Hi, we want our own servo motor to sell with the 200 V amplifier we already have. The customers build small packaging and labelling machines, and today they buy the motor elsewhere. It should give 400 W at 3000 rpm, so 1.3 N m all day and 3.8 N m peak, with 5000 rpm as top speed. Reckon with 40 °C air and the motor bolted to an aluminium plate 250 mm square and 12 mm thick. We'd have about 60,000 a year made under contract, and I'd like to pay no more than $55 each.

It must drop into machines that are already drawn: 60 mm square flange, four M5 screws on a 70 mm circle, 50 h7 pilot 3 mm high, plain 14 h6 shaft that ends 30 mm from the mounting face. Motors stand side by side, so nothing wider than the flange, and both cables on the same side. Keep it within 125 mm behind the mounting face and under 1.6 kg, because some ride on a moving axis. Belts pull 245 N sideways at the shaft's end, with up to 98 N along it, and the bearings should last 15,000 hours at 3000 rpm like that. Some motors sit on gearboxes, so there's oil at the flange. With the cables on it has to be IP65.

The amplifier gives 2.6 A, or 7.8 A for peaks. It expects the absolute angle in 17 bits over an RS-485 pair, on a 5 V supply, and the turns still counted after a power cut, from its 3.6 V cell. The cables exist too. The power plug takes four 1 mm round pins at 3.3 mm pitch and has M2 screws on 20.5 x 12 mm. The encoder plug takes nine 0.6 mm pins and has M2 screws on 15.4 x 10.4 mm. The motor needn't hold anything when it's off.

## Design

**Torque inside 60 mm**

400 W at 3000 rpm is 400 / 314 = 1.27 N m, so the 1.3 N m is consistent. The amplifier's 2.6 A means that I need at least 0.5 N m per ampere. No gearbox is called for, so the rotor drives the shaft directly, and there is no brake.

I choose a rotor 33 mm across and a stack 42 mm long, with an air gap of 0.5 mm. The shear stress at the gap is then 1.3 / (2π x 0.01675² x 0.042), about 18 kPa continuous, which magnets and a well-cooled winding can give. Ten neodymium magnets, 3 mm thick, sit on the rotor under a glass-fibre band. At 5000 rpm each 7.6 g magnet pulls outward with 31 N. All ten put 49 N of hoop tension into a band section of 0.2 x 42 mm, or 6 MPa.

A distributed winding would have end turns of some 15 mm at each end, where single-tooth coils need about 6 mm. That adds 18 mm to a motor of 112 mm and breaks the 125 mm limit. So there are twelve teeth with one coil each, and four coils in series make a phase. Each coil has 48 turns of 0.56 mm wire.

Neighbouring coils are only 0.6 mm apart, and the wire is 0.63 mm over its enamel, so no winding needle could work inside a closed ring. Single teeth welded into a ring would solve that, but would mean handling twelve loose stacks per motor. With the price in mind I stamp the core as one chain: twelve teeth joined by 0.4 mm hinges, opened flat, wound, closed and welded. A hinge that turns 30° over a 2.4 mm relief is strained 0.4 x 0.52 / (2 x 2.4), about 4 to 5% each way. Electrical steel bears that, as it stretches over 10% before it breaks.

I estimate 0.52 N m per ampere and 1.5 ohm a phase, both to be tested. The rated torque then takes 2.5 A. At 2.6 A the copper loses 3 x 2.6² x 1.5 = 30 W cold, and about 42 W hot.

**A housing that is also insulation and socket**

The usual housing is an aluminium frame with the core shrunk in. A 2.5 mm wall would take 1 mm a side from the core, a third of the 3.1 mm yoke on its flats. It would also need potting, a separate connector housing and one more sealed joint. Instead I mould a thermoset compound straight round the wound core. The core is 57 mm across under a skin of 1.3 to 1.5 mm, and the same shot forms the power socket. At 60,000 a year the mould pays, and the price aim settles it.

The cost of this choice is heat. The program lists it as bakelite, but that conducts poorly, so I have to ask for an alumina-filled polyester compound near 3 W/m K. With that I estimate about 115 °C in the winding on the brief's plate.

The two end brackets are die-cast in aluminium A380, with the seats turned afterwards. Zinc casts more easily, but the brackets hold some 62 cm³. At 4 g/cm³ more, zinc would add 0.25 kg and take the motor from 1.4 to 1.65 kg. Webs between twenty cored holes in the front bracket lead heat to the flange, and pockets in the rear one hold it back from the encoder.

Spigots of 38 mm centre both brackets in registers bored in the body. Four M3 x 75 screws tie the stack together, and each has 5.8 mm of thread in the front bracket. The corners are recessed 10 mm each way, so that a driver reaches the M5 screws from behind.

**Shaft, bearings and oil**

The bearings' centres lie 13.5 and 78.2 mm behind the mounting face. A belt pull of 245 N at the shaft's end puts 245 x 108.2 / 64.7 = 410 N on the front bearing and 165 N on the rear one. A 6202 in front (7.65 kN) lasts (7650 / 410)³ x 10⁶ / (60 x 3000), just over 35,000 hours. A thin 15 x 24 x 5 bearing of some 2.1 kN would last about 750 hours.

The rear 6001 carries the axial load as well: 98 N plus 40 N from a wave washer that preloads both bearings. Its equivalent load is 0.56 x 165 + 1.67 x 138 = 323 N, which gives about 22,000 hours. A bevelled retaining ring wedges it against its shoulder, so the code disc behind it doesn't shift along the axis. The front bearing floats.

The shaft is C45. Bending at the front bearing is 245 N x 43.5 mm = 10.7 N m, or 32 MPa in 15 mm. The peak torque adds 7 MPa of shear in the 14 mm end. Even tripled at sharp shoulders, both stay well below C45's fatigue limit of some 250 MPa, so neither governs. A 15 x 37 x 7 lip seal sits inside the pilot, open side toward the oil, on a ground track, whose hardening must still go into the model.

**Seventeen bits in 26 mm**

An encoder with its own bearings and a coupling needs at least 18 mm more: two 4 mm bearings and a 10 mm coupling. That makes 130 mm, which is too long. So a hub on the shaft's end carries a glass disc, and the motor's own bearings guide it.

A single two-pole magnet would need one period split into 131,072 steps. An optical track of 256 periods needs only 512 steps each, and tracks of 255 and 240 periods make the angle absolute. A small ring magnet on the hub and two magnetic latches count turns from the 3.6 V cell.

The detector board lies on the rear bracket. A moulded PPS holder carries the main board, centres the emitter that is soldered to it and keeps dust out. I expect about 90 °C at the main board, so its chips, which aren't in the model yet, must be 125 °C grades. The cover is glass-filled PBT, moulded with one slide for the connector pad. The encoder socket is welded into it, turned 9° so that its cable passes the power plug.

**Wiring and assembly**

Coil ends are wrapped on 24 terminal pins and soldered to a ring-shaped board, which forms the star point and takes the four power pins. A brass post earths the core, and a screw joins it to the rear bracket. Inside the cover a six-wire harness with a latched plug has enough slack to lift the cover off.

The front bearing is 35 mm across and the stator bore 34 mm, so the rotor goes in from the front with that bearing already on it. The order is: rear bracket with its bearing, stator, earth screw, rotor, front bracket, tie screws, oil seal, encoder, cover. The magnets, bearings, seal, O-rings, disc and screws are bought.

For service, four screws free the cover. If the hub comes off, the commutation offset must be stored again, since the hub has no key.

**Check against the brief**

- Power, 1.3 and 3.8 N m, 5000 rpm: designed for, to be tested. Continuous duty at 40 °C hangs on the moulding compound and is the main risk.
- Flange, pilot and shaft: met, 60 mm square, four holes on 70 mm, pilot 50 h7 x 3, shaft 14 h6 to 30 mm. The shaft is 14 mm thick over the 27 mm beyond the pilot.
- Width and cables: met, 60 mm from side to side. Both sockets are on top, where they stand 8 and 10 mm above the flange.
- Length: met, 112 mm of 125. Mass: met, 1.4 kg of 1.6.
- Shaft loads and bearing life: met by calculation, with 22,000 hours at the rear bearing as the lower value, against 15,000. The life of its grease at some 105 °C isn't shown, and the bearing maker has to work it out.
- Oil and IP65: to be tested. Three FKM O-rings, the lip seal and the weld close the motor, but only with both plugs screwed on.
- 17 bits, RS-485 and counted turns: designed for (256 x 512 = 131,072 steps), to be tested. Without the 5 V, turns are counted only while the cell lasts.
- Amplifier current: 2.5 A rated by estimate, to be tested along with the peak. That takes 3.8 / 0.52 = 7.3 A of the 7.8 A, plus what saturation costs, still to be calculated.
- Plugs: screws (20.5 x 12 and 15.4 x 10.4 mm) and power pins (1 mm at 3.3 mm) met. The nine 0.6 mm pins' pitch of 2.1 mm must be checked against the encoder plug's drawing.
- Volume: the moulds, dies and castings suit 60,000 a year.
- $55: not costed, so quotes are needed before release. The moulded body, the chain core and the encoder without bearings serve it.

Two more weak spots stay open. Only 1.0 mm of the rear bracket is left between the holder screws' threads and the bearing seat, and 1.1 mm at the detector screws. All four holes must end before the seat, less than 3.8 mm deep, with shorter screws. And the motor has no overload trip of its own, so the buyer must confirm that the amplifier's trip suits this winding.

design.py (build123d, millimetres) builds the pieces and their assembly, and ends with product, the parts list, where each made piece names the folder of its shop programs. Its other words: bodies: what moves as one, the first standing still; joins: how the copies of a body hold; joints: a tree, each at 0 in the pose drawn; loose: taken away before the rest moves; flexible: thin and springy; cables: drawn only; order: each copy with the way it comes from, and how far; show: about six seconds of the product at work; stands: false if it is held, hung or bolted down; mounted: what a wall, door or bench holds; in_place: wound, tied or threaded where it sits; yearly: how many are made in a year; spec: the ratings, loads, sizes and flows of such a product; drives: what moves each axis; tools: tool points with their payload; tolerances: datums, sizes and fits that matter, by piece. Part 1 of 3:

FILE: design.py
"""400 W, 3000 rpm AC servo motor on a 60 mm frame, with oil seal and 17-bit optical encoder."""

import math
from functools import cache

from build123d import *


# Pieces are built with z along the shaft toward the load and y toward the connectors; z = 0 is the mounting face.

# Frame
FRAME = 60
LOBE = 20  # half the width of each flat, between two corner recesses
RECESS_R, EDGE_R = 5, 0.6
FRONT_L, BODY_L, REAR_L, COVER_L = 17.5, 60.5, 8, 26
BODY_Z, REAR_Z, COVER_Z = -FRONT_L, -FRONT_L - BODY_L, -FRONT_L - BODY_L - REAR_L
SCREW_OUT, SCREW_ACROSS = 26.5, 16.5  # each flat has a tie screw in one corner and a cover screw in the other
SEAT_FROM = 12.7  # where the notch round a tie screw's head begins
DRAFT, CORE_DRAFT, FINE_DRAFT = 1, 3, 0.5
LEAD_IN = 0.3
STOCK = 0.5  # on cast faces that are turned

# Mounting face: 60 mm servo flange, 4 x M5 on PCD 70, pilot 50 h7, shaft 14 h6 x 30
FLANGE_T, FLANGE_R, EAR_ROOT_R = 6.5, 5, 0.5
BOLT_CIRCLE, BOLT_HOLE = 70, 5.8
PILOT_D, PILOT_H = 50, 3
OUTPUT_D, OUTPUT_L = 14, 30

# Registers, static seals and cored pockets
SPIGOT_D, SPIGOT_PLAY, FRONT_SPIGOT_L, REAR_SPIGOT_L = 38, 0.02, 2.8, 4.5
FRONT_REGISTER_L, REAR_REGISTER_L = FRONT_SPIGOT_L + 0.2, REAR_SPIGOT_L + 0.3
CORD, GROOVE_W, GROOVE_DEEP, BODY_RING_BORE = 1.5, 2.1, 1.15, 41  # the O-rings are squeezed 23%
CLOCK_PIN, CLOCK_PIN_D, CLOCK_PIN_L, CLOCK_PIN_OUT = (-12.6, -27.3), 2, 6, 1.5  # a spring pin in each bracket, which enters after the spigot
CLOCK_SLOT, CLOCK_SLOT_DEEP = (2.8, 2.2), 2  # the slot runs outward, so that the spigot alone centres
POCKET_R, POCKET_W, POCKET_DRAFT, CAST_R = 25.3, 4.8, 2, 0.8
POCKETS, POCKET_DEEP = ((10, 50), (100, 170), (190, 235), (280, 350)), 5  # from and to in degrees; in the rear bracket, where they keep the stator's heat from the encoder
WALL_CORES, WALL_CORE_R, WALL_CORE_D, WALL_CORE_DEEP = 20, 25, 4.2, 14.5  # in the front bracket: the webs between them take that heat to the flange
CORNER_CORE_D, CORNER_CORE_DEEP = 3.6, 11
TIE_L, TIE_TAP, TIE_DRILL = 75, 7.5, 10
M2, M2_5, M3 = (2, 0.4), (2.5, 0.45), (3, 0.5)  # diameter and pitch
M2_CLEAR, M2_5_CLEAR, M3_CLEAR = 2.4, 2.9, 3.4
PLAIN_WASHER, SPRING_WASHER, EARTH_WASHER = (6, 0.5), (5.3, 0.7), (4.8, 0.6)  # captive on their screws: diameter and thickness
PAN_HEADS = {2: (4, 1.6), 2.5: (4.5, 1.7), 3: (5.5, 2)}  # ISO 7045 for M2, JIS B 1188 for the others: diameter and height

# Oil seal 15 x 37 x 7, its open side outward; as sold its rubber is 0.25 over the bore
SEAL_D, SEAL_W, SEAL_BORE_DEEP, SEAL_LEAD_IN = 37, 7, 7.3, 0.5
SEAL_Z = PILOT_H - SEAL_BORE_DEEP
SEAL_FLOOR, SEAL_MARK_R, SEAL_MARK_L, SEAL_MARK_W, SEAL_MARK_PITCH = 2, 13.5, 3.6, 0.7, 1.8

# Bearings 6202 and 6001: the rear one is wedged against its shoulder, the front one floats on a wave washer
# At the rated shaft loads and 3000 rpm they last 35,000 and 22,000 hours.
FRONT_BEARING, REAR_BEARING = (15, 35, 11), (12, 28, 8)
FRONT_BEARING_Z, REAR_BEARING_Z = -19, -82.2
WAVE_OD, WAVE_ID, WAVE_T, WAVE_H = 34.6, 29, 0.35, 1.7
WAVE_SEAT_Z, WEB_HOLE = FRONT_BEARING_Z + FRONT_BEARING[2] + WAVE_H, 25
REAR_HOLE, SHOULDER_RELIEF_D, SHOULDER_RELIEF = 18, 24, 0.5
NOSE_D, NOSE_L = 33.6, 6.9  # the rear seat runs on past the spigot, into the stator's bore

# Bevelled retaining ring for a 28 mm bore: it spreads into its groove until the bearing has no end play
CLIP_Z = REAR_BEARING_Z + REAR_BEARING[2]
CLIP_D, CLIP_T, CLIP_BEVEL = 29.4, 1.2, 15
CLIP_W, CLIP_LUG, CLIP_HOLE, CLIP_GAP = 2.9, 4.8, 2, 5.4
CLIP_GROOVE_D, CLIP_GROOVE_BACK = 30.2, 0.3  # the groove begins behind the bearing's face

# Stator: 12 slots, a coil on each tooth, four in series to a phase, in star; 0.52 N m an ampere and 1.5 ohm a phase
# The core is a chain of twelve teeth on thin hinges. It is opened flat to be wound in layers, then closed and welded.
SLOTS, CORE_W, BORE = 12, 57, 34
SHEET, SHEETS = 0.35, 120  # of stator and rotor alike
STACK = SHEET * SHEETS
STACK_FRONT = -25.8
STACK_REAR = STACK_FRONT - STACK
TOOTH_W, SHOE_BACK, SLOT_BACK, SLOT_OPENING, SLOT_R = 4.6, 18, 25.4, 2, 0.2
CORE_NOTCH_OUT, CORE_NOTCH_FROM, CORE_R = 27.9, 13, 1.5  # a notch clears each tie screw, takes a weld seam and keys the resin
HINGE_T, HINGE_RELIEF_W, HINGE_RELIEF_L, SLIT_W = 0.4, 0.7, 2.4, 0.02  # each hinge bends along the whole length of its relief
CLOSING_ANGLE, WELD_GROOVE_D = 255, 2.2  # the one joint that is cut right through
INTERLOCK_D, INTERLOCK_H, STATOR_INTERLOCK_R = 1.2, 0.2, 21.5  # half-sheared pips hold each sheet to the next
PEG_R, PEG_HOLE, PEG_D, PEG_L = 26.5, 1.2, 1.1, 2  # the insulator is gated at the peg's tip, so its vestige stands free in the core's hole
LINER_T, LINER_LAP, LINER_PLEAT = 0.2, 1.5, 1.5  # the film laps both insulators, and its pleat pays out when the core is opened
TURNS, MAGNET_WIRE, ENAMELLED = 48, 0.56, 0.63  # a coil's section has places for 51 turns
COIL_FROM, COIL_TO, COIL_GAP = SHOE_BACK + LINER_T, SLOT_BACK - LINER_T, 0.6
COIL_CORE_W = TOOTH_W + 2 * LINER_T
SADDLE_H, SADDLE_R, INSULATOR_WALL, INNER_WALL_H, OUTER_WALL_H = 2, 0.5, 0.9, 4.1, 6.2
TERMINAL_R, TERMINAL_ACROSS, TERMINAL_D, TERMINAL_L, TERMINAL_PRESS, TERMINAL_HOLE = 26.6, (4.4, 1.7), 0.8, 8, 0.01, 1.2  # the shank barely grips; a star swaged on it cuts in
BLOCK_ACROSS, BLOCK_TO, BLOCK_H, BLOCK_FLOOR, WRAP_TURNS = (-1, 5.7), 27.8, 4, 1, 3
BOARD_T = 1.6
RING_BOARD_ID, RING_BOARD_W, RING_BOARD_TAB, RING_BOARD_TOP = 42, 56, 14, 32.3
RING_BOARD_Z = STACK_REAR - OUTER_WALL_H - BOARD_T
TAIL = 1  # of pins and leads, beyond the board
RIB_BORE = 34.05  # resin in the slot openings stays behind the teeth

# Earth post: pressed into the core, soldered to the connection board, screwed to the rear bracket
EARTH_POST, POST_D, POST_L, POST_BOARD_HOLE, POST_LOBE_D = (11.5, 26.3), 4, STACK_REAR - REAR_Z, 4.2, 6
POST_TIP_D, POST_TIP_L, POST_CORE_HOLE, POST_TAP, POST_DRILL = 2.08, 4, 2, 5.5, 7  # the tip is measured over its knurl
EARTH_SCREW_L, EARTH_SINK_D, EARTH_SINK = 10, 5.2, 2.6

# Power receptacle, moulded with the body
POWER_X, POWER_Z, POWER_TOP = 6.2, -69, 34.3
POWER_PAD_L = 18.3
POWER_INSERTS = (20.5, 12)
SHROUD, SHROUD_R, SHROUD_WALL, SHROUD_H, SHROUD_KEY = (15.4, 8), 1.5, 1.2, 6, 1.2
GASKET_SEAT, GASKET_SEAT_R, GASKET_SEAT_DEEP = (18.2, 10.8), 2.5, 0.3  # for the plug's gasket
POWER_PITCH, POWER_PIN_D, POWER_PIN_OUT = 3.3, 1, 5
POWER_PIN_Y, POWER_PIN_BEND, POWER_PIN_HOLE = 30.8, 1.5, 1.2
CARRIER_W, CARRIER_WALL, CARRIER_TOP = 12.5, 1.1, 1.7  # the last two from the pins' axes
CARRIER_GATE, VESTIGE = (1.5, 1), 0.5  # width and depth, in the middle of its front; what is left of it is buried in the body
INSERT_D, INSERT_L = 3, 4

# Rotor: 10 poles, air gap 0.5
POLES, ROTOR_OD, BAND_T, MAGNET_T, MAGNET_GAP = 10, 33, 0.2, 3, 1.2
MAGNET_R = ROTOR_OD / 2 - BAND_T - MAGNET_T
ROTOR_BORE, ROTOR_RIB_W, ROTOR_RIB_H, ROTOR_INTERLOCKS, ROTOR_INTERLOCK_R = 16, 0.9, 0.6, 5, 11.2
BALANCE_D, BALANCE_T, BALANCE_HOLE = 31, 2, 2
ROTOR_PRESS, BEARING_PRESS, SEAL_TRACK_UNDER = 0.06, 0.005, 0.04  # the bearing seats are drawn at the middle of k5
COLLAR_D, NECK_D, STUB_D, STUB_PLAY = 20, 14.5, 8, 0.02
SHAFT_END_Z, SHAFT_TAP, SHAFT_DRILL = -88, 8, 10.5

# Encoder
BASE_SPIGOT_D, BASE_SPIGOT_H, BASE_RECESS_D = 48, 2.5, 43
BASE_POCKET_R, BASE_POCKET_W, BASE_POCKET, BASE_POCKET_DEEP = 18.3, 4, (25, 155), 6
BASE_TAP, BASE_DRILL = 4.7, 5.5
TRACK_R = 11  # middle of the three code tracks
DISC_OD, DISC_ID, DISC_T, DISC_Z = 26, 11.6, 1, -90
HUB_D, HUB_FLANGE_D, HUB_FLANGE_T, HUB_END_Z, HUB_END_T, HUB_SCREW_L = 14, 15, 1.5, -92.3, 4, 10
HUB_NOSE_BREAK = 0.1  # the nose's face reaches past the corner of the bearing's inner ring
COUNT_MAGNET = (8, 12, 2)  # bore, outside and width; its two poles are counted while the supply is off
DETECTOR_W, DETECTOR_FROM, DETECTOR_TO, DETECTOR_T = 24.6, 7.5, 19.5, 1
DETECTOR_SCREW, DETECTOR_SCREW_L, DETECTOR_POCKET_W, DETECTOR_POCKET_DEEP = (9.5, -13), 5, 13, 2
HEADER_R, HEADER_H, HEADER_OUT, HEADER_HOLE = 16.8, 4.7, 3.9, 0.65  # the socket stops 0.4 short of the bar, so the holder alone spaces the boards
HOLDER_D, HOLDER_WALL, HOLDER_H, HOLDER_BOSS_D, HOLDER_SCREW_R, HOLDER_SCREW_L = 42.6, 1.6, 10.4, 5.4, 18, 16
HOLDER_PEG_R, HOLDER_PEG_ANGLES, HOLDER_PEG_D, HOLDER_PEG_HOLE, HOLDER_POST_D = 19.2, (50, 140), 1.5, 1.6, 3.2
BRIDGE_W, BRIDGE_T, BRIDGE_Z, BRIDGE_WINDOW = 14, 1.5, 9.2, (10, 4.3)
EMITTER_D, EMITTER_CAN_L, EMITTER_L, EMITTER_FLANGE, EMITTER_LEAD_D, EMITTER_PITCH = 4.7, 3.9, 5.2, (5.4, 0.3), 0.45, 2.54  # TO-46 can with lens
EMITTER_BORE, EMITTER_SEAT_D, EMITTER_SEAT_L, EMITTER_STAND, EMITTER_HOLE = 4.9, 6.7, 3.7, 0.4, 0.7
MAIN_BOARD_D, MAIN_BOARD_Z, BOARD_HOLE = 43, COVER_Z - HOLDER_H, 2.2
SOCKET_AT, SOCKET, SOCKET_WAYS, SOCKET_PITCH, PLUG_OUT, PLUG_GRIP = (5, 12), (8, 3, 4.7), 6, 1, 1.8, 0.04
SOCKET_FLOOR, LATCH_W, LATCH_OUT = 1.25, 4.5, 1.5
WIRE_D, LOOP_R, LOOP_Y, LOOP_Z = 0.6, 2.2, -4, -107

# Socket under the encoder board, which pulls off the detector's header: 2 x 7, 1.27 mm pitch
PIN_SOCKET_P = 1.27  # pitch of the contacts and of the rows
PIN_SOCKET_N = 7  # contacts in a row
PIN_SOCKET_ROWS = 2  # rows
PIN_SOCKET_L = PIN_SOCKET_N * PIN_SOCKET_P  # length of the strip
PIN_SOCKET_WIDE = 3.4  # width of the strip
PIN_SOCKET_HIGH = 4.3  # height above the board
PIN_SOCKET_SLOT = 0.6  # side of each square opening
PIN_SOCKET_DEEP = 4  # depth that a pin enters
PIN_SOCKET_TAIL = 2.3  # board pin below the strip
PIN_SOCKET_LEG = 0.4  # width of the board pin

# Encoder cover
COVER_D, COVER_PLAY, COVER_END_T, COVER_EDGE_R = 52.8, 0.15, 2.3, 0.6
COVER_FLANGE_T, COVER_BOSS_H, COVER_BOSS_W, COVER_SCREW_L = 2, 4.3, 6.8, 12
TOWER_TOP, TOWER_L, TOWER_X, TOWER_WALL_X, TOWER_R = 32.6, 23.8, (-23.6, 4.5), -21, 3.5
TOWER_BLEND, PAD_SETBACK = 0.8, 0.8
GATE_DIMPLE_D, GATE_DIMPLE_DEEP, GATE_PIP_D = 4.5, 0.3, 2
TOWER_KINK = 9  # from here back the pad's edge follows the receptacle
TIE_POCKET_DEEP = 3.1  # room under the pad for one tie screw's head

# Encoder receptacle, turned so that its cable passes the power plug
RECEPTACLE_X, RECEPTACLE_Z, RECEPTACLE_TURN = -10.2, -98.2, 9
RECEPTACLE_FLANGE, RECEPTACLE_FLANGE_R, RECEPTACLE_FLANGE_T = (24.4, 20), 4.4, 1
RIM_W, RIM_H, RIM_GAP = 0.85, 0.4, 8
RECEPTACLE_INSERTS, RECEPTACLE_TOWER_D, RECEPTACLE_H = (15.4, 10.4), 4.7, 5
RECEPTACLE_BLOCK, RECEPTACLE_MOUTH, RECEPTACLE_KEY = (19.6, 10.2), (11, 8), 1.8
RECEPTACLE_DIMPLE, RECEPTACLE_DIMPLE_DEEP = (2.4, 4.8), 1.5
WINDOW, WINDOW_AT, WINDOW_R = (18.4, 16.4), (1.4, 0.3), 3
WINDOW_DEEP, SKIRT_WALL, SKIRT_L, RECEPTACLE_FLOOR = 20, 1.2, 3.4, 2
WELD_BITE, WELD_BAND, FLASH_TRAP = 0.25, 2.4, (0.6, 1)  # the shear joint's interference a side and its length; width and depth of the room for its melt
GATE_POST, GATE_POST_D = (0, 4.5), 1.6  # inside the skirt, where the gate's vestige hangs clear of seat and weld
CONTACT_D, CONTACT_PITCH, CONTACT_ROWS, CONTACT_TIP, CONTACT_TAIL = 0.6, 2.1, 2.2, 4, 3.5
CONTACT_COLLAR_D, CONTACT_COLLAR_T = 1, 0.4

# Packing
CAP_WALL, CAP_GRIP, CAP_BEND = 1.35, 0.2, 0.7
POWER_CAP_EAVES, POWER_CAP_ROOF, POWER_CAP_RIDGE = 8, 2.7, 10
ENCODER_CAP_EAVES, ENCODER_CAP_ROOF, ENCODER_CAP_RIDGE = 5.7, 2.7, 6
PAPER_T, PAPER_FROM, PAPER_TO, PAPER_FLAP = 0.5, 3.6, 33, 2.2
RUBBER_W, RUBBER_T = 1.5, 0.6
RUBBER_TURNS = [(17.2, -4, 0), (18.4, 3, 0.3), (19.6, -3, 0.5), (20.8, 4, 0.3), (22, -2, 0.1), (23.1, 6, 0), (25.4, 13, 0.1)]  # place, slant, pile

UP, DOWN = (Align.CENTER, Align.CENTER, Align.MIN), (Align.CENTER, Align.CENTER, Align.MAX)


def tan(degrees):
    return math.tan(math.radians(degrees))


def polar(radius, degrees):
    return radius * math.cos(math.radians(degrees)), radius * math.sin(math.radians(degrees))


def turned(point, degrees):
    return polar(math.hypot(*point), math.degrees(math.atan2(point[1], point[0])) + degrees)


def grid(across, along):
    return [(x * across / 2, y * along / 2) for x, y in ((1, 1), (-1, 1), (-1, -1), (1, -1))]


QUARTERS = (0, 90, 180, 270)
BOLTS = [polar(BOLT_CIRCLE / 2, 45 + a) for a in QUARTERS]
TIES = [turned((SCREW_OUT, SCREW_ACROSS), a) for a in QUARTERS]
COVER_SCREWS = [turned((SCREW_OUT, -SCREW_ACROSS), a) for a in QUARTERS]
HOLDER_SCREWS = [(HOLDER_SCREW_R, 0), (-HOLDER_SCREW_R, 0)]
HOLDER_PEGS = [polar(HOLDER_PEG_R, a) for a in HOLDER_PEG_ANGLES]
DETECTOR_SCREWS = [(side * DETECTOR_SCREW[0], DETECTOR_SCREW[1]) for side in (1, -1)]
HEADER = [((k - PIN_SOCKET_N // 2) * PIN_SOCKET_P, -HEADER_R + row * PIN_SOCKET_P / 2) for k in range(PIN_SOCKET_N) for row in (-1, 1)]
EMITTER_LEADS = [(side * EMITTER_PITCH / 2, -TRACK_R) for side in (-1, 1)]
TEETH = [k * 360 / SLOTS for k in range(SLOTS)]
HALF_PITCH = 180 / SLOTS
TERMINALS = [turned((TERMINAL_R, -across), a) for a in TEETH for across in TERMINAL_ACROSS]
POWER_PINS = [(1.5 - k) * POWER_PITCH for k in range(4)]  # earth, U, V, W, from the receptacle's middle
CONTACTS = [((k - 2) * CONTACT_PITCH, -CONTACT_ROWS / 2) for k in range(5)] + [((k - 1.5) * CONTACT_PITCH, CONTACT_ROWS / 2) for k in range(4)]
POWER_FACE = Plane((POWER_X, POWER_TOP, POWER_Z - BODY_Z), x_dir=(1, 0, 0), z_dir=(0, 1, 0))  # in the body
TOWER_FACE = Plane((RECEPTACLE_X, TOWER_TOP, RECEPTACLE_Z - COVER_Z), x_dir=(1, 0, tan(RECEPTACLE_TURN)), z_dir=(0, 1, 0))  # in the cover


# Sketches that several pieces share


def outline(points, plane=Plane.XY, rounds=()):
    """A polygon; rounds: (corner, radius)."""
    with BuildSketch() as sketch:
        with BuildLine():
            Polyline(*points, close=True)
        make_face()
        for corner, radius in rounds:
            fillet(sketch.vertices().sort_by_distance((*corner, 0))[0], radius)
    face = sketch.face()
    return plane * (face if face.normal_at().Z > 0 else -face)


def profile(*points):
    """Half the section of a round piece, as (radius, z), or (radius, z, rounding)."""
    return outline([p[:2] for p in points], Plane.XZ, [(p[:2], p[2]) for p in points if len(p) > 2])


def frame_section(draft=0):
    """The square with four corner recesses; with draft its upright faces lean away from y = 0."""
    half = FRAME / 2
    quarter = [(half - LOBE * tan(draft), LOBE), (LOBE + (half - LOBE) * tan(draft), LOBE), (LOBE, half)]
    upper = quarter + [(-x, y) for x, y in quarter[::-1]]
    corners = upper + [(-x, -y) for x, y in upper]
    points = [(half, 0), *corners[:6], (-half, 0), *corners[6:]] if draft else corners
    return outline(points, rounds=[(p, RECESS_R if k % 3 == 1 else EDGE_R) for k, p in enumerate(corners)])


def cored_pocket(radius, width, angles, z, depth):
    """An arc-shaped pocket that is open at z, with a round floor; the sign of depth gives its way."""
    with BuildSketch(Plane.XY.offset(z)) as sketch:
        SlotArc(Edge.make_circle(radius, start_angle=angles[0], end_angle=angles[1]), width)
    mouth = sketch.sketch.face()
    with BuildPart() as pocket:
        extrude(mouth if mouth.normal_at().Z * depth > 0 else -mouth, abs(depth), taper=POCKET_DRAFT)
        fillet(pocket.faces().sort_by(Axis.Z)[-1 if depth > 0 else 0].edges(), CAST_R)
    return pocket.part


def core_pin(d, depth):
    """A cored hole that is open at z = 0 and runs up."""
    with BuildPart() as pin:
        revolve(profile((0, 0), (d / 2, 0), (d / 2 - depth * tan(POCKET_DRAFT), depth, CAST_R), (0, depth)))
    return pin.part


def tie_notch(angle):
    """The corner of the cover's flange that is cut back for the head of a tie screw."""
    reach = SCREW_ACROSS - SEAT_FROM
    corner = (SCREW_OUT - reach, SEAT_FROM)
    points = [corner, (SCREW_OUT + reach, SEAT_FROM), (SCREW_OUT + reach, FRAME / 2), (corner[0], FRAME / 2)]
    return outline(points, Plane.XY.rotated((0, 0, angle)), [(corner, reach - LEAD_IN)])


# Brackets


def ear_roots():
    """The blend between the back of the flange plate and the four corner recesses."""
    with BuildPart() as recess:
        with BuildSketch(Plane.XY.offset(-FLANGE_T).rotated((180, 0, 0))):
            with Locations((LOBE, LOBE)):
                RectangleRounded(LOBE, LOBE, RECESS_R, align=Align.MIN)
        extrude(amount=FLANGE_T, taper=-DRAFT)
        fillet(recess.faces().sort_by(Axis.Z)[-1].edges(), EAR_ROOT_R)
    with BuildPart() as roots:
        with BuildSketch(Plane.XY.offset(-FLANGE_T).rotated((180, 0, 0))):
            RectangleRounded(FRAME - 2 * EDGE_R, FRAME - 2 * EDGE_R, FLANGE_R)
        extrude(amount=EAR_ROOT_R, taper=DRAFT)
        with PolarLocations(0, 4):
            add(recess.part, mode=Mode.SUBTRACT)
    return roots.part


@cache
def front_casting():
    """As it leaves the die, parted behind the flange plate."""
    pilot, spigot, seal, seat = PILOT_D / 2 + STOCK, SPIGOT_D / 2 + STOCK, SEAL_D / 2 - STOCK, FRONT_BEARING[1] / 2 - STOCK
    back, end, web, lean = BODY_Z - STOCK, BODY_Z - FRONT_SPIGOT_L - STOCK, WEB_HOLE / 2 - STOCK, tan(CORE_DRAFT)
    wall_pin, corner_pin, roots = core_pin(WALL_CORE_D, WALL_CORE_DEEP), core_pin(CORNER_CORE_D, CORNER_CORE_DEEP), ear_roots()
    with BuildPart() as casting:
        with BuildSketch(Plane.XY.offset(-FLANGE_T)):
            RectangleRounded(FRAME, FRAME, FLANGE_R)
        extrude(amount=FLANGE_T + STOCK, taper=DRAFT)
        extrude(Pos(0, 0, -FLANGE_T) * -frame_section(), -back - FLANGE_T, taper=DRAFT)
        add(roots)
        revolve(profile((0, 0), (pilot + 1, 0), (pilot + 1, STOCK), (pilot, STOCK, CAST_R), (pilot - PILOT_H * lean, PILOT_H), (0, PILOT_H)))
        revolve(profile((0, BODY_Z), (spigot + 1, BODY_Z), (spigot + 1, back), (spigot, back, CAST_R), (spigot - FRONT_SPIGOT_L * lean, end), (0, end)))
        revolve(profile((0, PILOT_H), (seal, PILOT_H), (seal - SEAL_BORE_DEEP * lean, SEAL_Z + STOCK, CAST_R), (web, SEAL_Z + STOCK),
                        (web - (FLANGE_T + SEAL_Z + STOCK) * lean, -FLANGE_T), (web, WAVE_SEAT_Z - STOCK),
                        (seat - (WAVE_SEAT_Z - end) * tan(POCKET_DRAFT), WAVE_SEAT_Z - STOCK, CAST_R), (seat, end), (0, end)), mode=Mode.SUBTRACT)
        with Locations((0, 0, back)):
            with PolarLocations(WALL_CORE_R, WALL_CORES, start_angle=180 / WALL_CORES):
                add(wall_pin, mode=Mode.SUBTRACT)
            with Locations(*COVER_SCREWS):
                add(corner_pin, mode=Mode.SUBTRACT)
    return casting.part


def make_front_bracket():
    pilot, seal, seat, spigot = PILOT_D / 2, SEAL_D / 2, FRONT_BEARING[1] / 2, (SPIGOT_D - SPIGOT_PLAY) / 2
    end, c = BODY_Z - FRONT_SPIGOT_L, LEAD_IN
    with BuildPart() as bracket:
        add(front_casting())
        revolve(profile((FRAME, 0), (pilot, 0), (pilot, PILOT_H - c), (pilot - c, PILOT_H), (seal + SEAL_LEAD_IN, PILOT_H), (seal, PILOT_H - 2 * SEAL_LEAD_IN),
                        (seal, SEAL_Z), (WEB_HOLE / 2, SEAL_Z), (WEB_HOLE / 2, WAVE_SEAT_Z), (seat, WAVE_SEAT_Z), (seat, end + c), (seat + c, end),
                        (spigot - c, end), (spigot, end + c), (spigot, BODY_Z), (FRAME, BODY_Z)), mode=Mode.INTERSECT)
        with Locations(*BOLTS):
            Cylinder(BOLT_HOLE / 2, 2 * FRONT_L, mode=Mode.SUBTRACT)
        with Locations(*[(x, y, BODY_Z) for x, y in TIES]):
            Cylinder(M3[0] / 2, TIE_TAP, align=UP, mode=Mode.SUBTRACT)
            Cylinder((M3[0] - M3[1]) / 2, TIE_DRILL, align=UP, mode=Mode.SUBTRACT)
        with Locations((*CLOCK_PIN, BODY_Z)):
            Cylinder(CLOCK_PIN_D / 2, CLOCK_PIN_L - CLOCK_PIN_OUT, align=UP, mode=Mode.SUBTRACT)
    return bracket.part


@cache
def rear_casting():
    """As it leaves the die, parted at the face toward the stator; z = 0 is that face, finished."""
    spigot, nose, seat, hole, lean = SPIGOT_D / 2 + STOCK, NOSE_D / 2 + STOCK, REAR_BEARING[1] / 2 - STOCK, REAR_HOLE / 2 - STOCK, tan(CORE_DRAFT)
    back, step, top, shoulder = -REAR_L - STOCK, REAR_SPIGOT_L + STOCK, NOSE_L + STOCK, REAR_BEARING_Z - REAR_Z + STOCK
    outer, inner, end = BASE_SPIGOT_D / 2 + STOCK, BASE_RECESS_D / 2 - STOCK, back - BASE_SPIGOT_H
    pockets = [cored_pocket(POCKET_R, POCKET_W, angles, STOCK, -POCKET_DEEP - STOCK) for angles in POCKETS]
    pockets.append(cored_pocket(BASE_POCKET_R, BASE_POCKET_W, BASE_POCKET, back, BASE_POCKET_DEEP))
    with BuildPart() as casting:
        extrude(Pos(0, 0, STOCK) * -frame_section(), STOCK - back, taper=DRAFT)
        revolve(profile((0, 0), (spigot + 1, 0), (spigot + 1, STOCK), (spigot, STOCK, CAST_R), (spigot - REAR_SPIGOT_L * lean, step),
                        (nose, step, CAST_R), (nose - (top - step) * lean, top), (0, top)))
        revolve(profile((outer + 1, back), (outer, back, CAST_R), (outer - BASE_SPIGOT_H * lean, end), (inner + BASE_SPIGOT_H * lean, end), (inner, back, CAST_R),
                        (inner - 1, back), (inner - 1, back + 1), (outer + 1, back + 1)))
        revolve(profile((0, top), (seat, top), (seat - (top - shoulder) * lean, shoulder, CAST_R), (hole - (shoulder - back) * lean, shoulder), (hole, back), (0, back)), mode=Mode.SUBTRACT)
        add(pockets, mode=Mode.SUBTRACT)
        with BuildSketch(Plane.XY.offset(back)):  # room under the detector board for the header's tails
            with Locations((0, -DETECTOR_TO / 2)):
                RectangleRounded(DETECTOR_POCKET_W, DETECTOR_TO, 2)
        room = extrude(amount=DETECTOR_POCKET_DEEP + STOCK, taper=CORE_DRAFT, mode=Mode.PRIVATE)
        add(room.fillet(CAST_R, room.faces().sort_by(Axis.Z)[-1].edges()), mode=Mode.SUBTRACT)
    return casting.part


def clip_flank(d):
    """The bevel that the retaining ring and its groove share, as (radius, height over the bearing's face)."""
    return d / 2, CLIP_T - (d - REAR_BEARING[1]) / 2 * tan(CLIP_BEVEL)


def make_rear_bracket():
    spigot, nose, seat, relief, c = (SPIGOT_D - SPIGOT_PLAY) / 2, NOSE_D / 2, REAR_BEARING[1] / 2, SHOULDER_RELIEF_D / 2, LEAD_IN
    shoulder, outer, inner, end = REAR_BEARING_Z - REAR_Z, BASE_SPIGOT_D / 2, BASE_RECESS_D / 2, -REAR_L - BASE_SPIGOT_H
    groove = [clip_flank(REAR_BEARING[1]), clip_flank(CLIP_GROOVE_D), (CLIP_GROOVE_D / 2, -CLIP_GROOVE_BACK), (seat, -CLIP_GROOVE_BACK)]
    with BuildPart() as bracket:
        add(rear_casting())
        revolve(profile((FRAME, 0), (spigot, 0), (spigot, REAR_SPIGOT_L - c), (spigot - c, REAR_SPIGOT_L), (nose, REAR_SPIGOT_L), (nose, NOSE_L - c), (nose - c, NOSE_L),
                        (seat + c, NOSE_L), (seat, NOSE_L - c), *[(r, z + CLIP_Z - REAR_Z) for r, z in groove], (seat, shoulder),
                        (relief, shoulder), (relief, shoulder - SHOULDER_RELIEF), (REAR_HOLE / 2, shoulder - SHOULDER_RELIEF), (REAR_HOLE / 2, -REAR_L),
                        (inner, -REAR_L), (inner, end + c), (inner + c, end), (outer - c, end), (outer, end + c), (outer, -REAR_L), (FRAME, -REAR_L)), mode=Mode.INTERSECT)
        with Locations(*TIES):
            Cylinder(M3_CLEAR / 2, REAR_L, align=DOWN, mode=Mode.SUBTRACT)
        with Locations(*COVER_SCREWS):
            Cylinder(M3[0] / 2, REAR_L, align=DOWN, mode=Mode.SUBTRACT)
        with Locations((*EARTH_POST, -REAR_L)):
            Cylinder(M2_5_CLEAR / 2, REAR_L, align=UP, mode=Mode.SUBTRACT)
            Cylinder(EARTH_SINK_D / 2, EARTH_SINK, align=UP, mode=Mode.SUBTRACT)
        with Locations(*[(x, y, -REAR_L) for x, y in HOLDER_SCREWS + DETECTOR_SCREWS]):
            Cylinder(M2[0] / 2, BASE_TAP, align=UP, mode=Mode.SUBTRACT)
            Cylinder((M2[0] - M2[1]) / 2, BASE_DRILL, align=UP, mode=Mode.SUBTRACT)
        with Locations(CLOCK_PIN):
            Cylinder(CLOCK_PIN_D / 2, CLOCK_PIN_L - CLOCK_PIN_OUT, align=DOWN, mode=Mode.SUBTRACT)
    return bracket.part


# Stator. Points of a slot are given along and across the tooth that lies on +x.


def beside_centre(along, gap):
    """The point that leaves a gap of this width to its twin across the slot."""
    return along, along * tan(HALF_PITCH) - gap / 2 / math.cos(math.radians(HALF_PITCH))


def across_slot(points):
    """The points, then their twins on the next tooth."""
    return points + [turned((x, -y), 2 * HALF_PITCH) for x, y in points[::-1]]


SLOT_MOUTH = [beside_centre(along, SLOT_OPENING) for along in (BORE / 2 - 1, SHOE_BACK)]
SLOT_SIDES = across_slot([*SLOT_MOUTH, (SHOE_BACK, TOOTH_W / 2), (SLOT_BACK, TOOTH_W / 2)])
SLOT = SLOT_SIDES[:4] + [beside_centre(SLOT_BACK, 0)] + SLOT_SIDES[4:]
CORE_LOBE = LOBE - (FRAME - CORE_W) / 2  # the core follows the frame under an even skin of resin
NOTCH_COS, NOTCH_SIN = polar(1, TEETH[1])  # the notch's floor lies square to the tooth behind it
CORE_QUARTER = [(CORE_W / 2, CORE_NOTCH_FROM), ((CORE_NOTCH_OUT - CORE_NOTCH_FROM * NOTCH_SIN) / NOTCH_COS, CORE_NOTCH_FROM),
                (CORE_LOBE, (CORE_NOTCH_OUT - CORE_LOBE * NOTCH_COS) / NOTCH_SIN), (CORE_LOBE, CORE_W / 2)]
CORE_RIM = [turned(p, a) for a in QUARTERS for p in CORE_QUARTER]


def hinge_place(tooth):
    """Where the slit after a tooth ends, just inside the flat or notch that its slot points at."""
    rim = CORE_NOTCH_OUT if tooth % 90 == TEETH[1] else CORE_W / 2
    return turned(beside_centre(rim - HINGE_T - HINGE_RELIEF_W / 2, 0), tooth)


def hinge_relief(tooth):
    """The centres of a relief's ends: it runs from the slit along the rim, to the side where the yoke thickens."""
    way = tooth - TEETH[2] if tooth % 90 == TEETH[2] else tooth + 90
    (x, y), (dx, dy) = hinge_place(tooth), polar(HINGE_RELIEF_L - HINGE_RELIEF_W, way)
    return (x, y), (x + dx, y + dy)


HINGE_RELIEFS = [hinge_relief(a) for a in TEETH if a + HALF_PITCH != CLOSING_ANGLE]
HINGES = [start for start, _ in HINGE_RELIEFS]
WELD_GROOVE = turned(beside_centre(CORE_W / 2, 0), CLOSING_ANGLE - HALF_PITCH)


def core_rim():
    return outline(CORE_RIM, rounds=[(p, CORE_R) for p in CORE_RIM])


def make_stator_lamination():
    rim, slot = core_rim(), outline(SLOT, rounds=[(p, SLOT_R) for p in SLOT[1:-1]])
    with BuildPart() as lamination:
        with BuildSketch():
            add(rim)
            Circle(BORE / 2, mode=Mode.SUBTRACT)
            with PolarLocations(0, SLOTS):
                add(slot, mode=Mode.SUBTRACT)
            with PolarLocations(PEG_R, SLOTS):
                Circle(PEG_HOLE / 2, mode=Mode.SUBTRACT)
            with Locations(EARTH_POST):
                Circle(POST_CORE_HOLE / 2, mode=Mode.SUBTRACT)
            for ends in HINGE_RELIEFS:
                SlotArc(Edge.make_line(*ends), HINGE_RELIEF_W, mode=Mode.SUBTRACT)
            with Locations(WELD_GROOVE):
                Circle(WELD_GROOVE_D / 2, mode=Mode.SUBTRACT)
            for x, y in HINGES + [WELD_GROOVE]:
                Rectangle(math.hypot(x, y), SLIT_W, math.degrees(math.atan2(y, x)), (Align.MIN, Align.CENTER), Mode.SUBTRACT)
        extrude(amount=SHEET)
        with PolarLocations(STATOR_INTERLOCK_R, SLOTS):
            Cylinder(INTERLOCK_D / 2, SHEET + INTERLOCK_H, align=UP)
            Cylinder(INTERLOCK_D / 2, INTERLOCK_H, align=UP, mode=Mode.SUBTRACT)
    return lamination.part


def make_slot_liner():
    """It covers shoes, flanks and yoke, and its flaps are folded in between the two coils; z = 0 is the core's rear face."""
    def path(inset):
        front, back, side, gap = SHOE_BACK + inset, SLOT_BACK - inset, TOOTH_W / 2 + inset, COIL_GAP - 2 * (LINER_T - inset)
        pleat = SLOT_BACK - LINER_PLEAT - inset
        return across_slot([beside_centre(SLOT_BACK - LINER_PLEAT - 2 * LINER_T, gap), beside_centre(front, gap), (front, side), (back, side),
                            beside_centre(back, gap), beside_centre(pleat, gap)])

    outer, inner = path(0), path(LINER_T)
    section = outline(outer + inner[::-1], Plane.XY.offset(-LINER_LAP), [(p, SLOT_R) for p in outer[2:4] + outer[-4:-2]])
    with BuildPart() as liner:
        extrude(section, STACK + 2 * LINER_LAP)
    return liner.part


def inner_wall():
    with BuildSketch() as sketch:
        Polygon(*[(x, -y) for x, y in SLOT_MOUTH], *SLOT_MOUTH[::-1], align=None)
        Circle(SHOE_BACK - INSULATOR_WALL, mode=Mode.SUBTRACT)
    return sketch.sketch


def terminal_block():
    return outline([(SLOT_BACK, BLOCK_ACROSS[0]), (BLOCK_TO, BLOCK_ACROSS[0]), (BLOCK_TO, BLOCK_ACROSS[1]), (SLOT_BACK, BLOCK_ACROSS[1])])


def make_insulator():
    """One end of a tooth: a saddle between two walls, and a block for two terminal pins; z = 0 lies on the core."""
    back, opening = SLOT_BACK + INSULATOR_WALL, min(TERMINAL_ACROSS) - TERMINAL_D / 2 - 1.5 * ENAMELLED
    ends = [beside_centre(along, LEAD_IN) for along in (SLOT_BACK, back)]
    wall = outline([*[(x, -y) for x, y in ends], (back, opening), (SLOT_BACK, opening)])
    shoe, block = inner_wall(), terminal_block()
    with BuildPart() as insulator:
        with Locations(((SHOE_BACK + SLOT_BACK) / 2, 0)):
            Box(SLOT_BACK - SHOE_BACK + INSULATOR_WALL, TOOTH_W, SADDLE_H, align=UP)
        fillet(insulator.edges().filter_by(Axis.X).group_by(Axis.Z)[-1], SADDLE_R)
        extrude(shoe, INNER_WALL_H, taper=FINE_DRAFT)
        extrude(wall, OUTER_WALL_H, taper=FINE_DRAFT)
        extrude(block, BLOCK_H, taper=FINE_DRAFT)
        with Locations(*[(TERMINAL_R, across, BLOCK_FLOOR) for across in TERMINAL_ACROSS]):
            Cylinder((TERMINAL_D - TERMINAL_PRESS) / 2, BLOCK_H, align=UP, mode=Mode.SUBTRACT)
        with Locations((PEG_R, 0)):
            Cylinder(PEG_D / 2, PEG_L, align=DOWN)
        chamfer(insulator.edges().sort_by(Axis.Z)[0], PEG_D / 5)
        with Locations((STATOR_INTERLOCK_R, 0)):  # clears the last sheet's pip
            Cylinder(INTERLOCK_D / 2 + LEAD_IN, 2 * INTERLOCK_H, align=UP, mode=Mode.SUBTRACT)
    return insulator.part


def coil_pack(start, end):
    """The outside of a coil; z = 0 is the core's rear face."""
    with BuildPart() as pack:
        for along in (start, end):
            build = beside_centre(along, COIL_GAP)[1] - COIL_CORE_W / 2
            with BuildSketch(Plane.YZ.offset(along)):
                with Locations((0, STACK / 2)):
                    RectangleRounded(COIL_CORE_W + 2 * build, STACK + 2 * (SADDLE_H + build), SADDLE_R + build)
        loft(ruled=True)
    return pack.part


def make_coil():
    """The winder wraps each end round a terminal pin."""
    pack, wrap = coil_pack(COIL_FROM, COIL_TO), WRAP_TURNS * ENAMELLED
    with BuildPart() as coil:  # the turns are drawn as one pack
        add(pack)
        with BuildSketch(Plane.YZ):
            with Locations((0, STACK / 2)):
                RectangleRounded(COIL_CORE_W, STACK + 2 * SADDLE_H, SADDLE_R)
        extrude(amount=CORE_W / 2, mode=Mode.SUBTRACT)
        with Locations(*[(x, y, -BLOCK_H) for x, y in TERMINALS[:2]]):
            Cylinder(TERMINAL_D / 2 + ENAMELLED, wrap, align=DOWN)
            Box(TERMINAL_R - COIL_TO + ENAMELLED, ENAMELLED, ENAMELLED, align=(Align.MAX, Align.CENTER, Align.MAX))
            Cylinder(TERMINAL_D / 2, wrap, align=DOWN, mode=Mode.SUBTRACT)
    return coil.part


def ring_board_outline():
    with BuildSketch() as sketch:
        RegularPolygon(RING_BOARD_W / 2, SLOTS, major_radius=False, rotation=HALF_PITCH)
        with Locations((POWER_X, RING_BOARD_TOP / 2)):
            Rectangle(RING_BOARD_TAB, RING_BOARD_TOP)
        with Locations(EARTH_POST):
            Circle(POST_LOBE_D / 2)
        fillet(sketch.vertices().filter_by(lambda v: v.Y > 0 or abs(v.X - POWER_X) > RING_BOARD_TAB), 1)
        Circle(RING_BOARD_ID / 2, mode=Mode.SUBTRACT)
    return sketch.sketch


def make_connection_board():
    with BuildPart() as board:
        extrude(ring_board_outline(), BOARD_T)
        for places, d in ((TERMINALS, TERMINAL_HOLE), ([EARTH_POST], POST_BOARD_HOLE), ([(POWER_X + x, POWER_PIN_Y) for x in POWER_PINS], POWER_PIN_HOLE)):
            with Locations(*places):
                Cylinder(d / 2, BOARD_T, align=UP, mode=Mode.SUBTRACT)
    return board.part


POWER_PIN_RISE, POWER_PIN_RUN = POWER_TOP + POWER_PIN_OUT - POWER_PIN_Y, POWER_Z - RING_BOARD_Z + TAIL
PIN_BENDS = POWER_FACE.offset(POWER_PIN_Y - POWER_TOP)  # in the body


def make_power_pin():
    """The contact stands along +z, the solder tail runs along +y."""
    with BuildPart() as pin:
        with BuildLine():
            FilletPolyline((0, 0, POWER_PIN_RISE), (0, 0, 0), (0, POWER_PIN_RUN, 0), radius=POWER_PIN_BEND)
        with BuildSketch(Plane.XY.offset(POWER_PIN_RISE)):
            Circle(POWER_PIN_D / 2)
        sweep()
        chamfer(pin.faces().sort_by(Axis.Z)[-1].edges() + pin.faces().sort_by(Axis.Y)[-1].edges(), POWER_PIN_D / 5)
    return pin.part


def carrier_block():
    with BuildPart() as block:
        with Locations((0, -CARRIER_WALL, -CARRIER_WALL)):
            Box(CARRIER_W, CARRIER_WALL + POWER_PIN_RUN - TAIL - BOARD_T, CARRIER_WALL + CARRIER_TOP, align=(Align.CENTER, Align.MIN, Align.MIN))
    return block.part


def carrier_vestige():
    """The most that is left of the carrier's gate when the body is moulded round it."""
    with BuildPart() as vestige:
        with Locations((0, -CARRIER_WALL)):
            Box(CARRIER_GATE[0], VESTIGE, CARRIER_GATE[1], align=(Align.CENTER, Align.MAX, Align.MIN))
    return vestige.part


def make_pin_carrier():
    """Moulded round the bends of the four power pins, it holds them at their pitch and stands on the connection board."""
    block, pin = carrier_block(), make_power_pin()
    with BuildPart() as carrier:
        add(block)
        with Locations(*[(x, 0) for x in POWER_PINS]):
            add(pin, mode=Mode.SUBTRACT)
    return carrier.part


POST_SECTION = [(0, 0), (POST_D / 2 - LEAD_IN, 0), (POST_D / 2, LEAD_IN), (POST_D / 2, POST_L), (POST_TIP_D / 2, POST_L),
                (POST_TIP_D / 2, POST_L + POST_TIP_L - LEAD_IN), (POST_TIP_D / 2 - LEAD_IN, POST_L + POST_TIP_L), (0, POST_L + POST_TIP_L)]


def post_blank():
    with BuildPart() as blank:
        revolve(profile(*POST_SECTION))
    return blank.part

def make_earth_post():
    """z = 0 is its tapped end, flush with the body's rear face."""
    blank = post_blank()
    with BuildPart() as post:
        add(blank)
        Cylinder(M2_5[0] / 2, POST_TAP, align=UP, mode=Mode.SUBTRACT)
        Cylinder((M2_5[0] - M2_5[1]) / 2, POST_DRILL, align=UP, mode=Mode.SUBTRACT)
    return post.part


FRONT_INSULATORS = [Pos(0, 0, STACK_FRONT) * Rot(0, 0, a) for a in TEETH]
REAR_INSULATORS = [Pos(0, 0, STACK_REAR) * Rot(0, 0, a) * Rot(180, 0, 0) for a in TEETH]
TERMINAL_Z = STACK_REAR - BLOCK_FLOOR - TERMINAL_L


@cache
def wound_stator():
    """All that stands in the body's mould, as one solid in the body's coordinates; the crevices of the winding are closed."""
    rim, rib, shoe, block = core_rim(), outline(across_slot([*SLOT_MOUTH, beside_centre(SHOE_BACK, COIL_GAP)])), inner_wall(), terminal_block()
    pack, pin, terminal = coil_pack(SHOE_BACK, SLOT_BACK), make_power_pin(), make_terminal_pin()
    rings = [(SHOE_BACK, SLOT_BACK, SADDLE_H + 1), (SLOT_BACK, SLOT_BACK + INSULATOR_WALL, OUTER_WALL_H)]  # from, to and height over the core
    extras = [PIN_BENDS * carrier_block(), PIN_BENDS * carrier_vestige(), *[PIN_BENDS * Pos(x, 0) * pin for x in POWER_PINS]]
    with BuildPart() as stator:
        with BuildSketch(Plane.XY.offset(STACK_REAR)):
            add(rim)
            Circle(BORE / 2, mode=Mode.SUBTRACT)
            with PolarLocations(0, SLOTS):
                add(rib, mode=Mode.SUBTRACT)
        extrude(amount=STACK)
        for inside, outside, height in rings:
            with BuildSketch(Plane.XY.offset(STACK_REAR - height)):
                RegularPolygon(outside, SLOTS, major_radius=False, rotation=HALF_PITCH)
                RegularPolygon(inside, SLOTS, major_radius=False, rotation=HALF_PITCH, mode=Mode.SUBTRACT)
            extrude(amount=STACK + 2 * height)
        with BuildSketch(Plane.XY.offset(STACK_REAR)):  # under the board
            RegularPolygon(SLOT_BACK, SLOTS, major_radius=False, rotation=HALF_PITCH)
            Circle(RING_BOARD_ID / 2, mode=Mode.SUBTRACT)
        extrude(amount=-OUTER_WALL_H)
        extrude([place * shoe.face() for place in FRONT_INSULATORS + REAR_INSULATORS], INNER_WALL_H)
        extrude([place * block for place in FRONT_INSULATORS], BLOCK_H)
        extrude([place * block for place in REAR_INSULATORS], OUTER_WALL_H)
        add([Pos(0, 0, STACK_REAR) * Rot(0, 0, angle) * pack for angle in TEETH])
        extrude(Pos(0, 0, RING_BOARD_Z) * ring_board_outline(), BOARD_T)
        add([Pos(x, y, TERMINAL_Z) * terminal for x, y in TERMINALS])
        with Locations(Pos(*EARTH_POST, STACK_REAR) * Rot(0, 0, TEETH[2])):  # the post, and the crevice toward the insulator beside it
            Cylinder(POST_D / 2, POST_L, align=DOWN)
            Box(POST_D, POST_D + 1, OUTER_WALL_H, align=(Align.MAX, Align.CENTER, Align.MAX))
        add([Pos(0, 0, BODY_Z) * part for part in extras])
    return stator.part.moved(Pos(0, 0, -BODY_Z))


def body_bore(stock=0):
    """Registers and the rotor's room; stock is left on the registers for boring."""
    middle, register = STACK_REAR + STACK / 2 - BODY_Z, SPIGOT_D / 2 - stock

    def half(face, way, deep):
        mouth = [(register + deep * tan(DRAFT), 0)] if stock else [(register + LEAD_IN, 0), (register, LEAD_IN)]
        steps = [(0, 0), *mouth, (register, deep), (RIB_BORE / 2 + (abs(middle - face) - deep) * tan(FINE_DRAFT), deep)]
        return [(r, face + way * z) for r, z in steps]

    return profile(*half(0, -1, FRONT_REGISTER_L), (RIB_BORE / 2, middle), *half(-BODY_L, 1, REAR_REGISTER_L)[::-1])


def tie_core():
    """Two tapered pins meet in the middle of each tie screw's hole."""
    wide = M3_CLEAR / 2 + BODY_L / 2 * tan(FINE_DRAFT)
    mouth = wide + LEAD_IN
    return profile((0, 0), (mouth, 0), (wide, -LEAD_IN), (M3_CLEAR / 2, -BODY_L / 2), (wide, LEAD_IN - BODY_L), (mouth, -BODY_L), (0, -BODY_L))


def face_pockets():
    """The O-ring's groove and the clocking pin's slot, in each end of the body."""
    with BuildPart() as pockets:
        for face, way in ((0, -1), (-BODY_L, 1)):
            with BuildSketch(Plane.XY.offset(face)):
                Circle(BODY_RING_BORE / 2 + GROOVE_W)
                Circle(BODY_RING_BORE / 2, mode=Mode.SUBTRACT)
            extrude(amount=way * GROOVE_DEEP)
            with BuildSketch(Plane.XY.offset(face)):
                with Locations(CLOCK_PIN):
                    SlotOverall(*CLOCK_SLOT, rotation=math.degrees(math.atan2(*CLOCK_PIN[::-1])))
            extrude(amount=way * CLOCK_SLOT_DEEP)
    return pockets.part


@cache
def body_skin():
    """The body's outside, parted at y = 0; z = 0 is its front face."""
    root = FRAME / 2 - 1
    pad_w = 2 * (LOBE + tan(FINE_DRAFT) - POWER_X)
    with BuildPart() as skin:
        extrude(frame_section(FINE_DRAFT), -BODY_L)
        with BuildSketch(POWER_FACE.offset(root - POWER_TOP)):
            with Locations((0, POWER_PAD_L / 2)):
                RectangleRounded(pad_w, 2 * POWER_PAD_L, EDGE_R)
        extrude(amount=POWER_TOP - root, taper=FINE_DRAFT)
        split(bisect_by=Plane.XY.offset(-BODY_L))
        with BuildSketch(POWER_FACE):
            RectangleRounded(*GASKET_SEAT, GASKET_SEAT_R)
        extrude(amount=-GASKET_SEAT_DEEP, mode=Mode.SUBTRACT)
        with BuildSketch(POWER_FACE.offset(-GASKET_SEAT_DEEP)):
            RectangleRounded(*SHROUD, SHROUD_R)
        extrude(amount=GASKET_SEAT_DEEP + SHROUD_H, taper=FINE_DRAFT)
        with BuildSketch(Plane(POWER_FACE.offset(SHROUD_H).origin, x_dir=(1, 0, 0), z_dir=(0, -1, 0))):
            mouth = [v - 2 * SHROUD_WALL for v in SHROUD]
            RectangleRounded(*mouth, SHROUD_R - 1)
            with Locations((-mouth[0] / 2, -mouth[1] / 2)):  # the key that lets the plug in one way only
                Rectangle(2 * SHROUD_KEY, 2 * SHROUD_KEY, mode=Mode.SUBTRACT)
        extrude(amount=SHROUD_H, taper=FINE_DRAFT, mode=Mode.SUBTRACT)
    return skin.part


def make_stator_body(stock=0):
    """Bulk moulding compound round the wound core: housing, insulation and power receptacle in one."""
    pockets = face_pockets()
    with BuildPart() as pin:
        revolve(tie_core())
    with BuildPart() as body:
        add(body_skin())
        revolve(body_bore(stock), mode=Mode.SUBTRACT)
        add(pockets, mode=Mode.SUBTRACT)
        with Locations(*TIES):
            add(pin.part, mode=Mode.SUBTRACT)
        with Locations(POWER_FACE):
            with Locations(*grid(*POWER_INSERTS)):
                Cylinder(INSERT_D / 2, INSERT_L, align=DOWN, mode=Mode.SUBTRACT)
        add(wound_stator(), mode=Mode.SUBTRACT)
    return body.part


# Rotor

COLLAR_Z, CORE_END_Z = STACK_FRONT + BALANCE_T, STACK_REAR - BALANCE_T - 1
SEAL_TRACK_Z = FRONT_BEARING_Z + FRONT_BEARING[2] + 1
SHAFT_STEPS = [  # diameter, and the z of its front and rear ends
    (OUTPUT_D, OUTPUT_L, PILOT_H),
    (FRONT_BEARING[0] - SEAL_TRACK_UNDER, PILOT_H, SEAL_TRACK_Z),
    (FRONT_BEARING[0] + BEARING_PRESS, SEAL_TRACK_Z, FRONT_BEARING_Z),
    (COLLAR_D, FRONT_BEARING_Z, COLLAR_Z),
    (ROTOR_BORE + ROTOR_PRESS, COLLAR_Z, CORE_END_Z),  # knurled
    (NECK_D, CORE_END_Z, CLIP_Z),
    (REAR_BEARING[0] + BEARING_PRESS, CLIP_Z, REAR_BEARING_Z + LEAD_IN),
    (STUB_D - STUB_PLAY, REAR_BEARING_Z + LEAD_IN, SHAFT_END_Z),
]
ROTOR_PIPS = [polar(ROTOR_INTERLOCK_R, k * 360 / ROTOR_INTERLOCKS) for k in range(ROTOR_INTERLOCKS)]
SHAFT_CHAMFER, SEAL_RAMP, CENTRE_DEEP = 0.5, 1.5, 2.2


def make_shaft():
    output, track, front, collar, core, neck, rear, stub = SHAFT_STEPS
    points = [(0, OUTPUT_L - CENTRE_DEEP), (CENTRE_DEEP * tan(30), OUTPUT_L), (output[0] / 2 - SHAFT_CHAMFER, OUTPUT_L), (output[0] / 2, OUTPUT_L - SHAFT_CHAMFER), (output[0] / 2, output[2]),
              (track[0] / 2, track[1] - SEAL_RAMP), (track[0] / 2, track[2]), (front[0] / 2, front[1] - LEAD_IN), (front[0] / 2, front[2]),
              (collar[0] / 2 - LEAD_IN, collar[1]), (collar[0] / 2, collar[1] - LEAD_IN)]
    for (d, _, end), (smaller, _, _) in zip(SHAFT_STEPS[3:], SHAFT_STEPS[4:] + [(0, 0, 0)]):
        points += [(d / 2, end + LEAD_IN), (d / 2 - LEAD_IN, end), (smaller / 2, end)]
    with BuildPart() as shaft:
        revolve(profile(*points))
        with Locations((0, 0, SHAFT_END_Z)):
            Cylinder(M3[0] / 2, SHAFT_TAP, align=UP, mode=Mode.SUBTRACT)
            Cylinder((M3[0] - M3[1]) / 2, SHAFT_DRILL, align=UP, mode=Mode.SUBTRACT)
    return shaft.part


def make_rotor_lamination():
    with BuildPart() as lamination:
        with BuildSketch():
            Circle(MAGNET_R)
            with PolarLocations(MAGNET_R, POLES, start_angle=180 / POLES):  # ribs that space the magnets
                RectangleRounded(2 * ROTOR_RIB_H, ROTOR_RIB_W, SHEET / 2)
            Circle(ROTOR_BORE / 2, mode=Mode.SUBTRACT)
        extrude(amount=SHEET)
        with Locations(*ROTOR_PIPS):
            Cylinder(INTERLOCK_D / 2, SHEET + INTERLOCK_H, align=UP)
            Cylinder(INTERLOCK_D / 2, INTERLOCK_H, align=UP, mode=Mode.SUBTRACT)
    return lamination.part


def make_balance_ring():
    with BuildPart() as ring:
        Cylinder(BALANCE_D / 2, BALANCE_T, align=UP)
        Cylinder(ROTOR_BORE / 2, BALANCE_T, align=UP, mode=Mode.SUBTRACT)
        with Locations(*ROTOR_PIPS):  # they clear the last sheet's pips
            Cylinder(BALANCE_HOLE / 2, BALANCE_T, align=UP, mode=Mode.SUBTRACT)
    return ring.part


def make_magnet():
    apex = MAGNET_GAP / 2 / math.sin(math.pi / POLES)
    with BuildPart() as magnet:
        with BuildSketch():
            Circle(MAGNET_R + MAGNET_T)
            Circle(MAGNET_R, mode=Mode.SUBTRACT)
            Polygon((apex, 0), *[(apex + ROTOR_OD, side * ROTOR_OD * tan(180 / POLES)) for side in (-1, 1)], align=None, mode=Mode.INTERSECT)
        extrude(amount=STACK)
    return magnet.part


def make_magnet_band():
    with BuildPart() as band:
        Cylinder(ROTOR_OD / 2, STACK, align=UP)
        Cylinder(ROTOR_OD / 2 - BAND_T, STACK, align=UP, mode=Mode.SUBTRACT)
    return band.part


# Encoder

HUB_L, HUB_SEAT = REAR_BEARING_Z - HUB_END_Z, REAR_BEARING_Z - DISC_Z - DISC_T
HUB_SPIGOT_D, HUB_MOUTH = DISC_ID - 0.3, 0.5  # the disc has play to be centred on its tracks before the glue sets
HUB_END_D, HUB_STEP = COUNT_MAGNET[0] - 0.1, HUB_L - COUNT_MAGNET[2]


def make_encoder_hub():
    """Its nose, at z = 0, clamps the rear bearing's inner ring."""
    bore, spigot, flange, end, c = STUB_D / 2, HUB_SPIGOT_D / 2, HUB_FLANGE_D / 2, HUB_END_D / 2, LEAD_IN
    with BuildPart() as hub:
        revolve(profile((bore + HUB_MOUTH, 0), (HUB_D / 2 - HUB_NOSE_BREAK, 0), (HUB_D / 2, -HUB_NOSE_BREAK), (HUB_D / 2, HUB_FLANGE_T - HUB_SEAT), (flange, HUB_FLANGE_T - HUB_SEAT),
                        (flange, -HUB_SEAT), (spigot, -HUB_SEAT), (spigot, c - HUB_STEP), (spigot - c, -HUB_STEP), (end, -HUB_STEP),
                        (end, c - HUB_L), (end - c, -HUB_L), (M3_CLEAR / 2, -HUB_L), (M3_CLEAR / 2, HUB_END_T - HUB_L), (bore, HUB_END_T - HUB_L), (bore, -HUB_MOUTH)))
    return hub.part


def make_code_disc():
    with BuildPart() as disc:
        Cylinder(DISC_OD / 2, DISC_T, align=UP)
        Cylinder(DISC_ID / 2, DISC_T, align=UP, mode=Mode.SUBTRACT)
    return disc.part


def make_count_magnet():
    bore, outside, width = COUNT_MAGNET
    with BuildPart() as magnet:
        Cylinder(outside / 2, width, align=UP)
        Cylinder(bore / 2, width, align=UP, mode=Mode.SUBTRACT)
    return magnet.part


def make_optics_holder():
    """Dust ring, emitter seat and board support; z = 0 stands on the rear bracket, and the mould parts at the bridge."""
    outer = HOLDER_D / 2 + BRIDGE_Z * tan(DRAFT)
    inner, level = outer - HOLDER_WALL, Plane.XY.offset(-BRIDGE_Z)
    low, high, seat = BRIDGE_Z * tan(DRAFT), (HOLDER_H - BRIDGE_Z) * tan(DRAFT), EMITTER_SEAT_L * tan(FINE_DRAFT)
    with BuildPart() as holder:
        revolve(profile((outer - low, 0), (outer, -BRIDGE_Z), (outer - high, -HOLDER_H), (inner + high, -HOLDER_H), (inner, -BRIDGE_Z), (inner + low, 0)))
        for places, d in ((HOLDER_SCREWS, HOLDER_BOSS_D), (HOLDER_PEGS, HOLDER_POST_D)):
            with Locations(*[(x, y, -BRIDGE_Z) for x, y in places]):
                Cone(d / 2, d / 2 - low, BRIDGE_Z, align=UP)
                Cone(d / 2 - high, d / 2, HOLDER_H - BRIDGE_Z, align=DOWN)
        with BuildSketch(level):
            with Locations((0, -TRACK_R)):
                Circle(EMITTER_SEAT_D / 2)
            with Locations((0, -outer)):
                Rectangle(BRIDGE_W, 2 * (outer - TRACK_R))
            Circle(outer - HOLDER_WALL / 2, mode=Mode.INTERSECT)
            with Locations((0, -HEADER_R)):
                RectangleRounded(*BRIDGE_WINDOW, 0.5, mode=Mode.SUBTRACT)
        extrude(amount=BRIDGE_T)
        with Locations((0, -TRACK_R, -BRIDGE_Z)):
            Cone(EMITTER_SEAT_D / 2, EMITTER_SEAT_D / 2 - seat, EMITTER_SEAT_L, align=UP)
            Cone(EMITTER_BORE / 2, EMITTER_BORE / 2 + seat, EMITTER_SEAT_L, align=UP, mode=Mode.SUBTRACT)
        with Locations(*[(x, y, -BRIDGE_Z) for x, y in HOLDER_SCREWS]):
            Cone(M2_CLEAR / 2, M2_CLEAR / 2 + low, BRIDGE_Z, align=UP, mode=Mode.SUBTRACT)
            Cone(M2_CLEAR / 2 + high, M2_CLEAR / 2, HOLDER_H - BRIDGE_Z, align=DOWN, mode=Mode.SUBTRACT)
        with Locations(*[(x, y, -HOLDER_H) for x, y in HOLDER_PEGS]):
            Cylinder(HOLDER_PEG_D / 2, BOARD_T + LEAD_IN, align=DOWN)
        chamfer(holder.edges().group_by(Axis.Z)[0], LEAD_IN)
    return holder.part
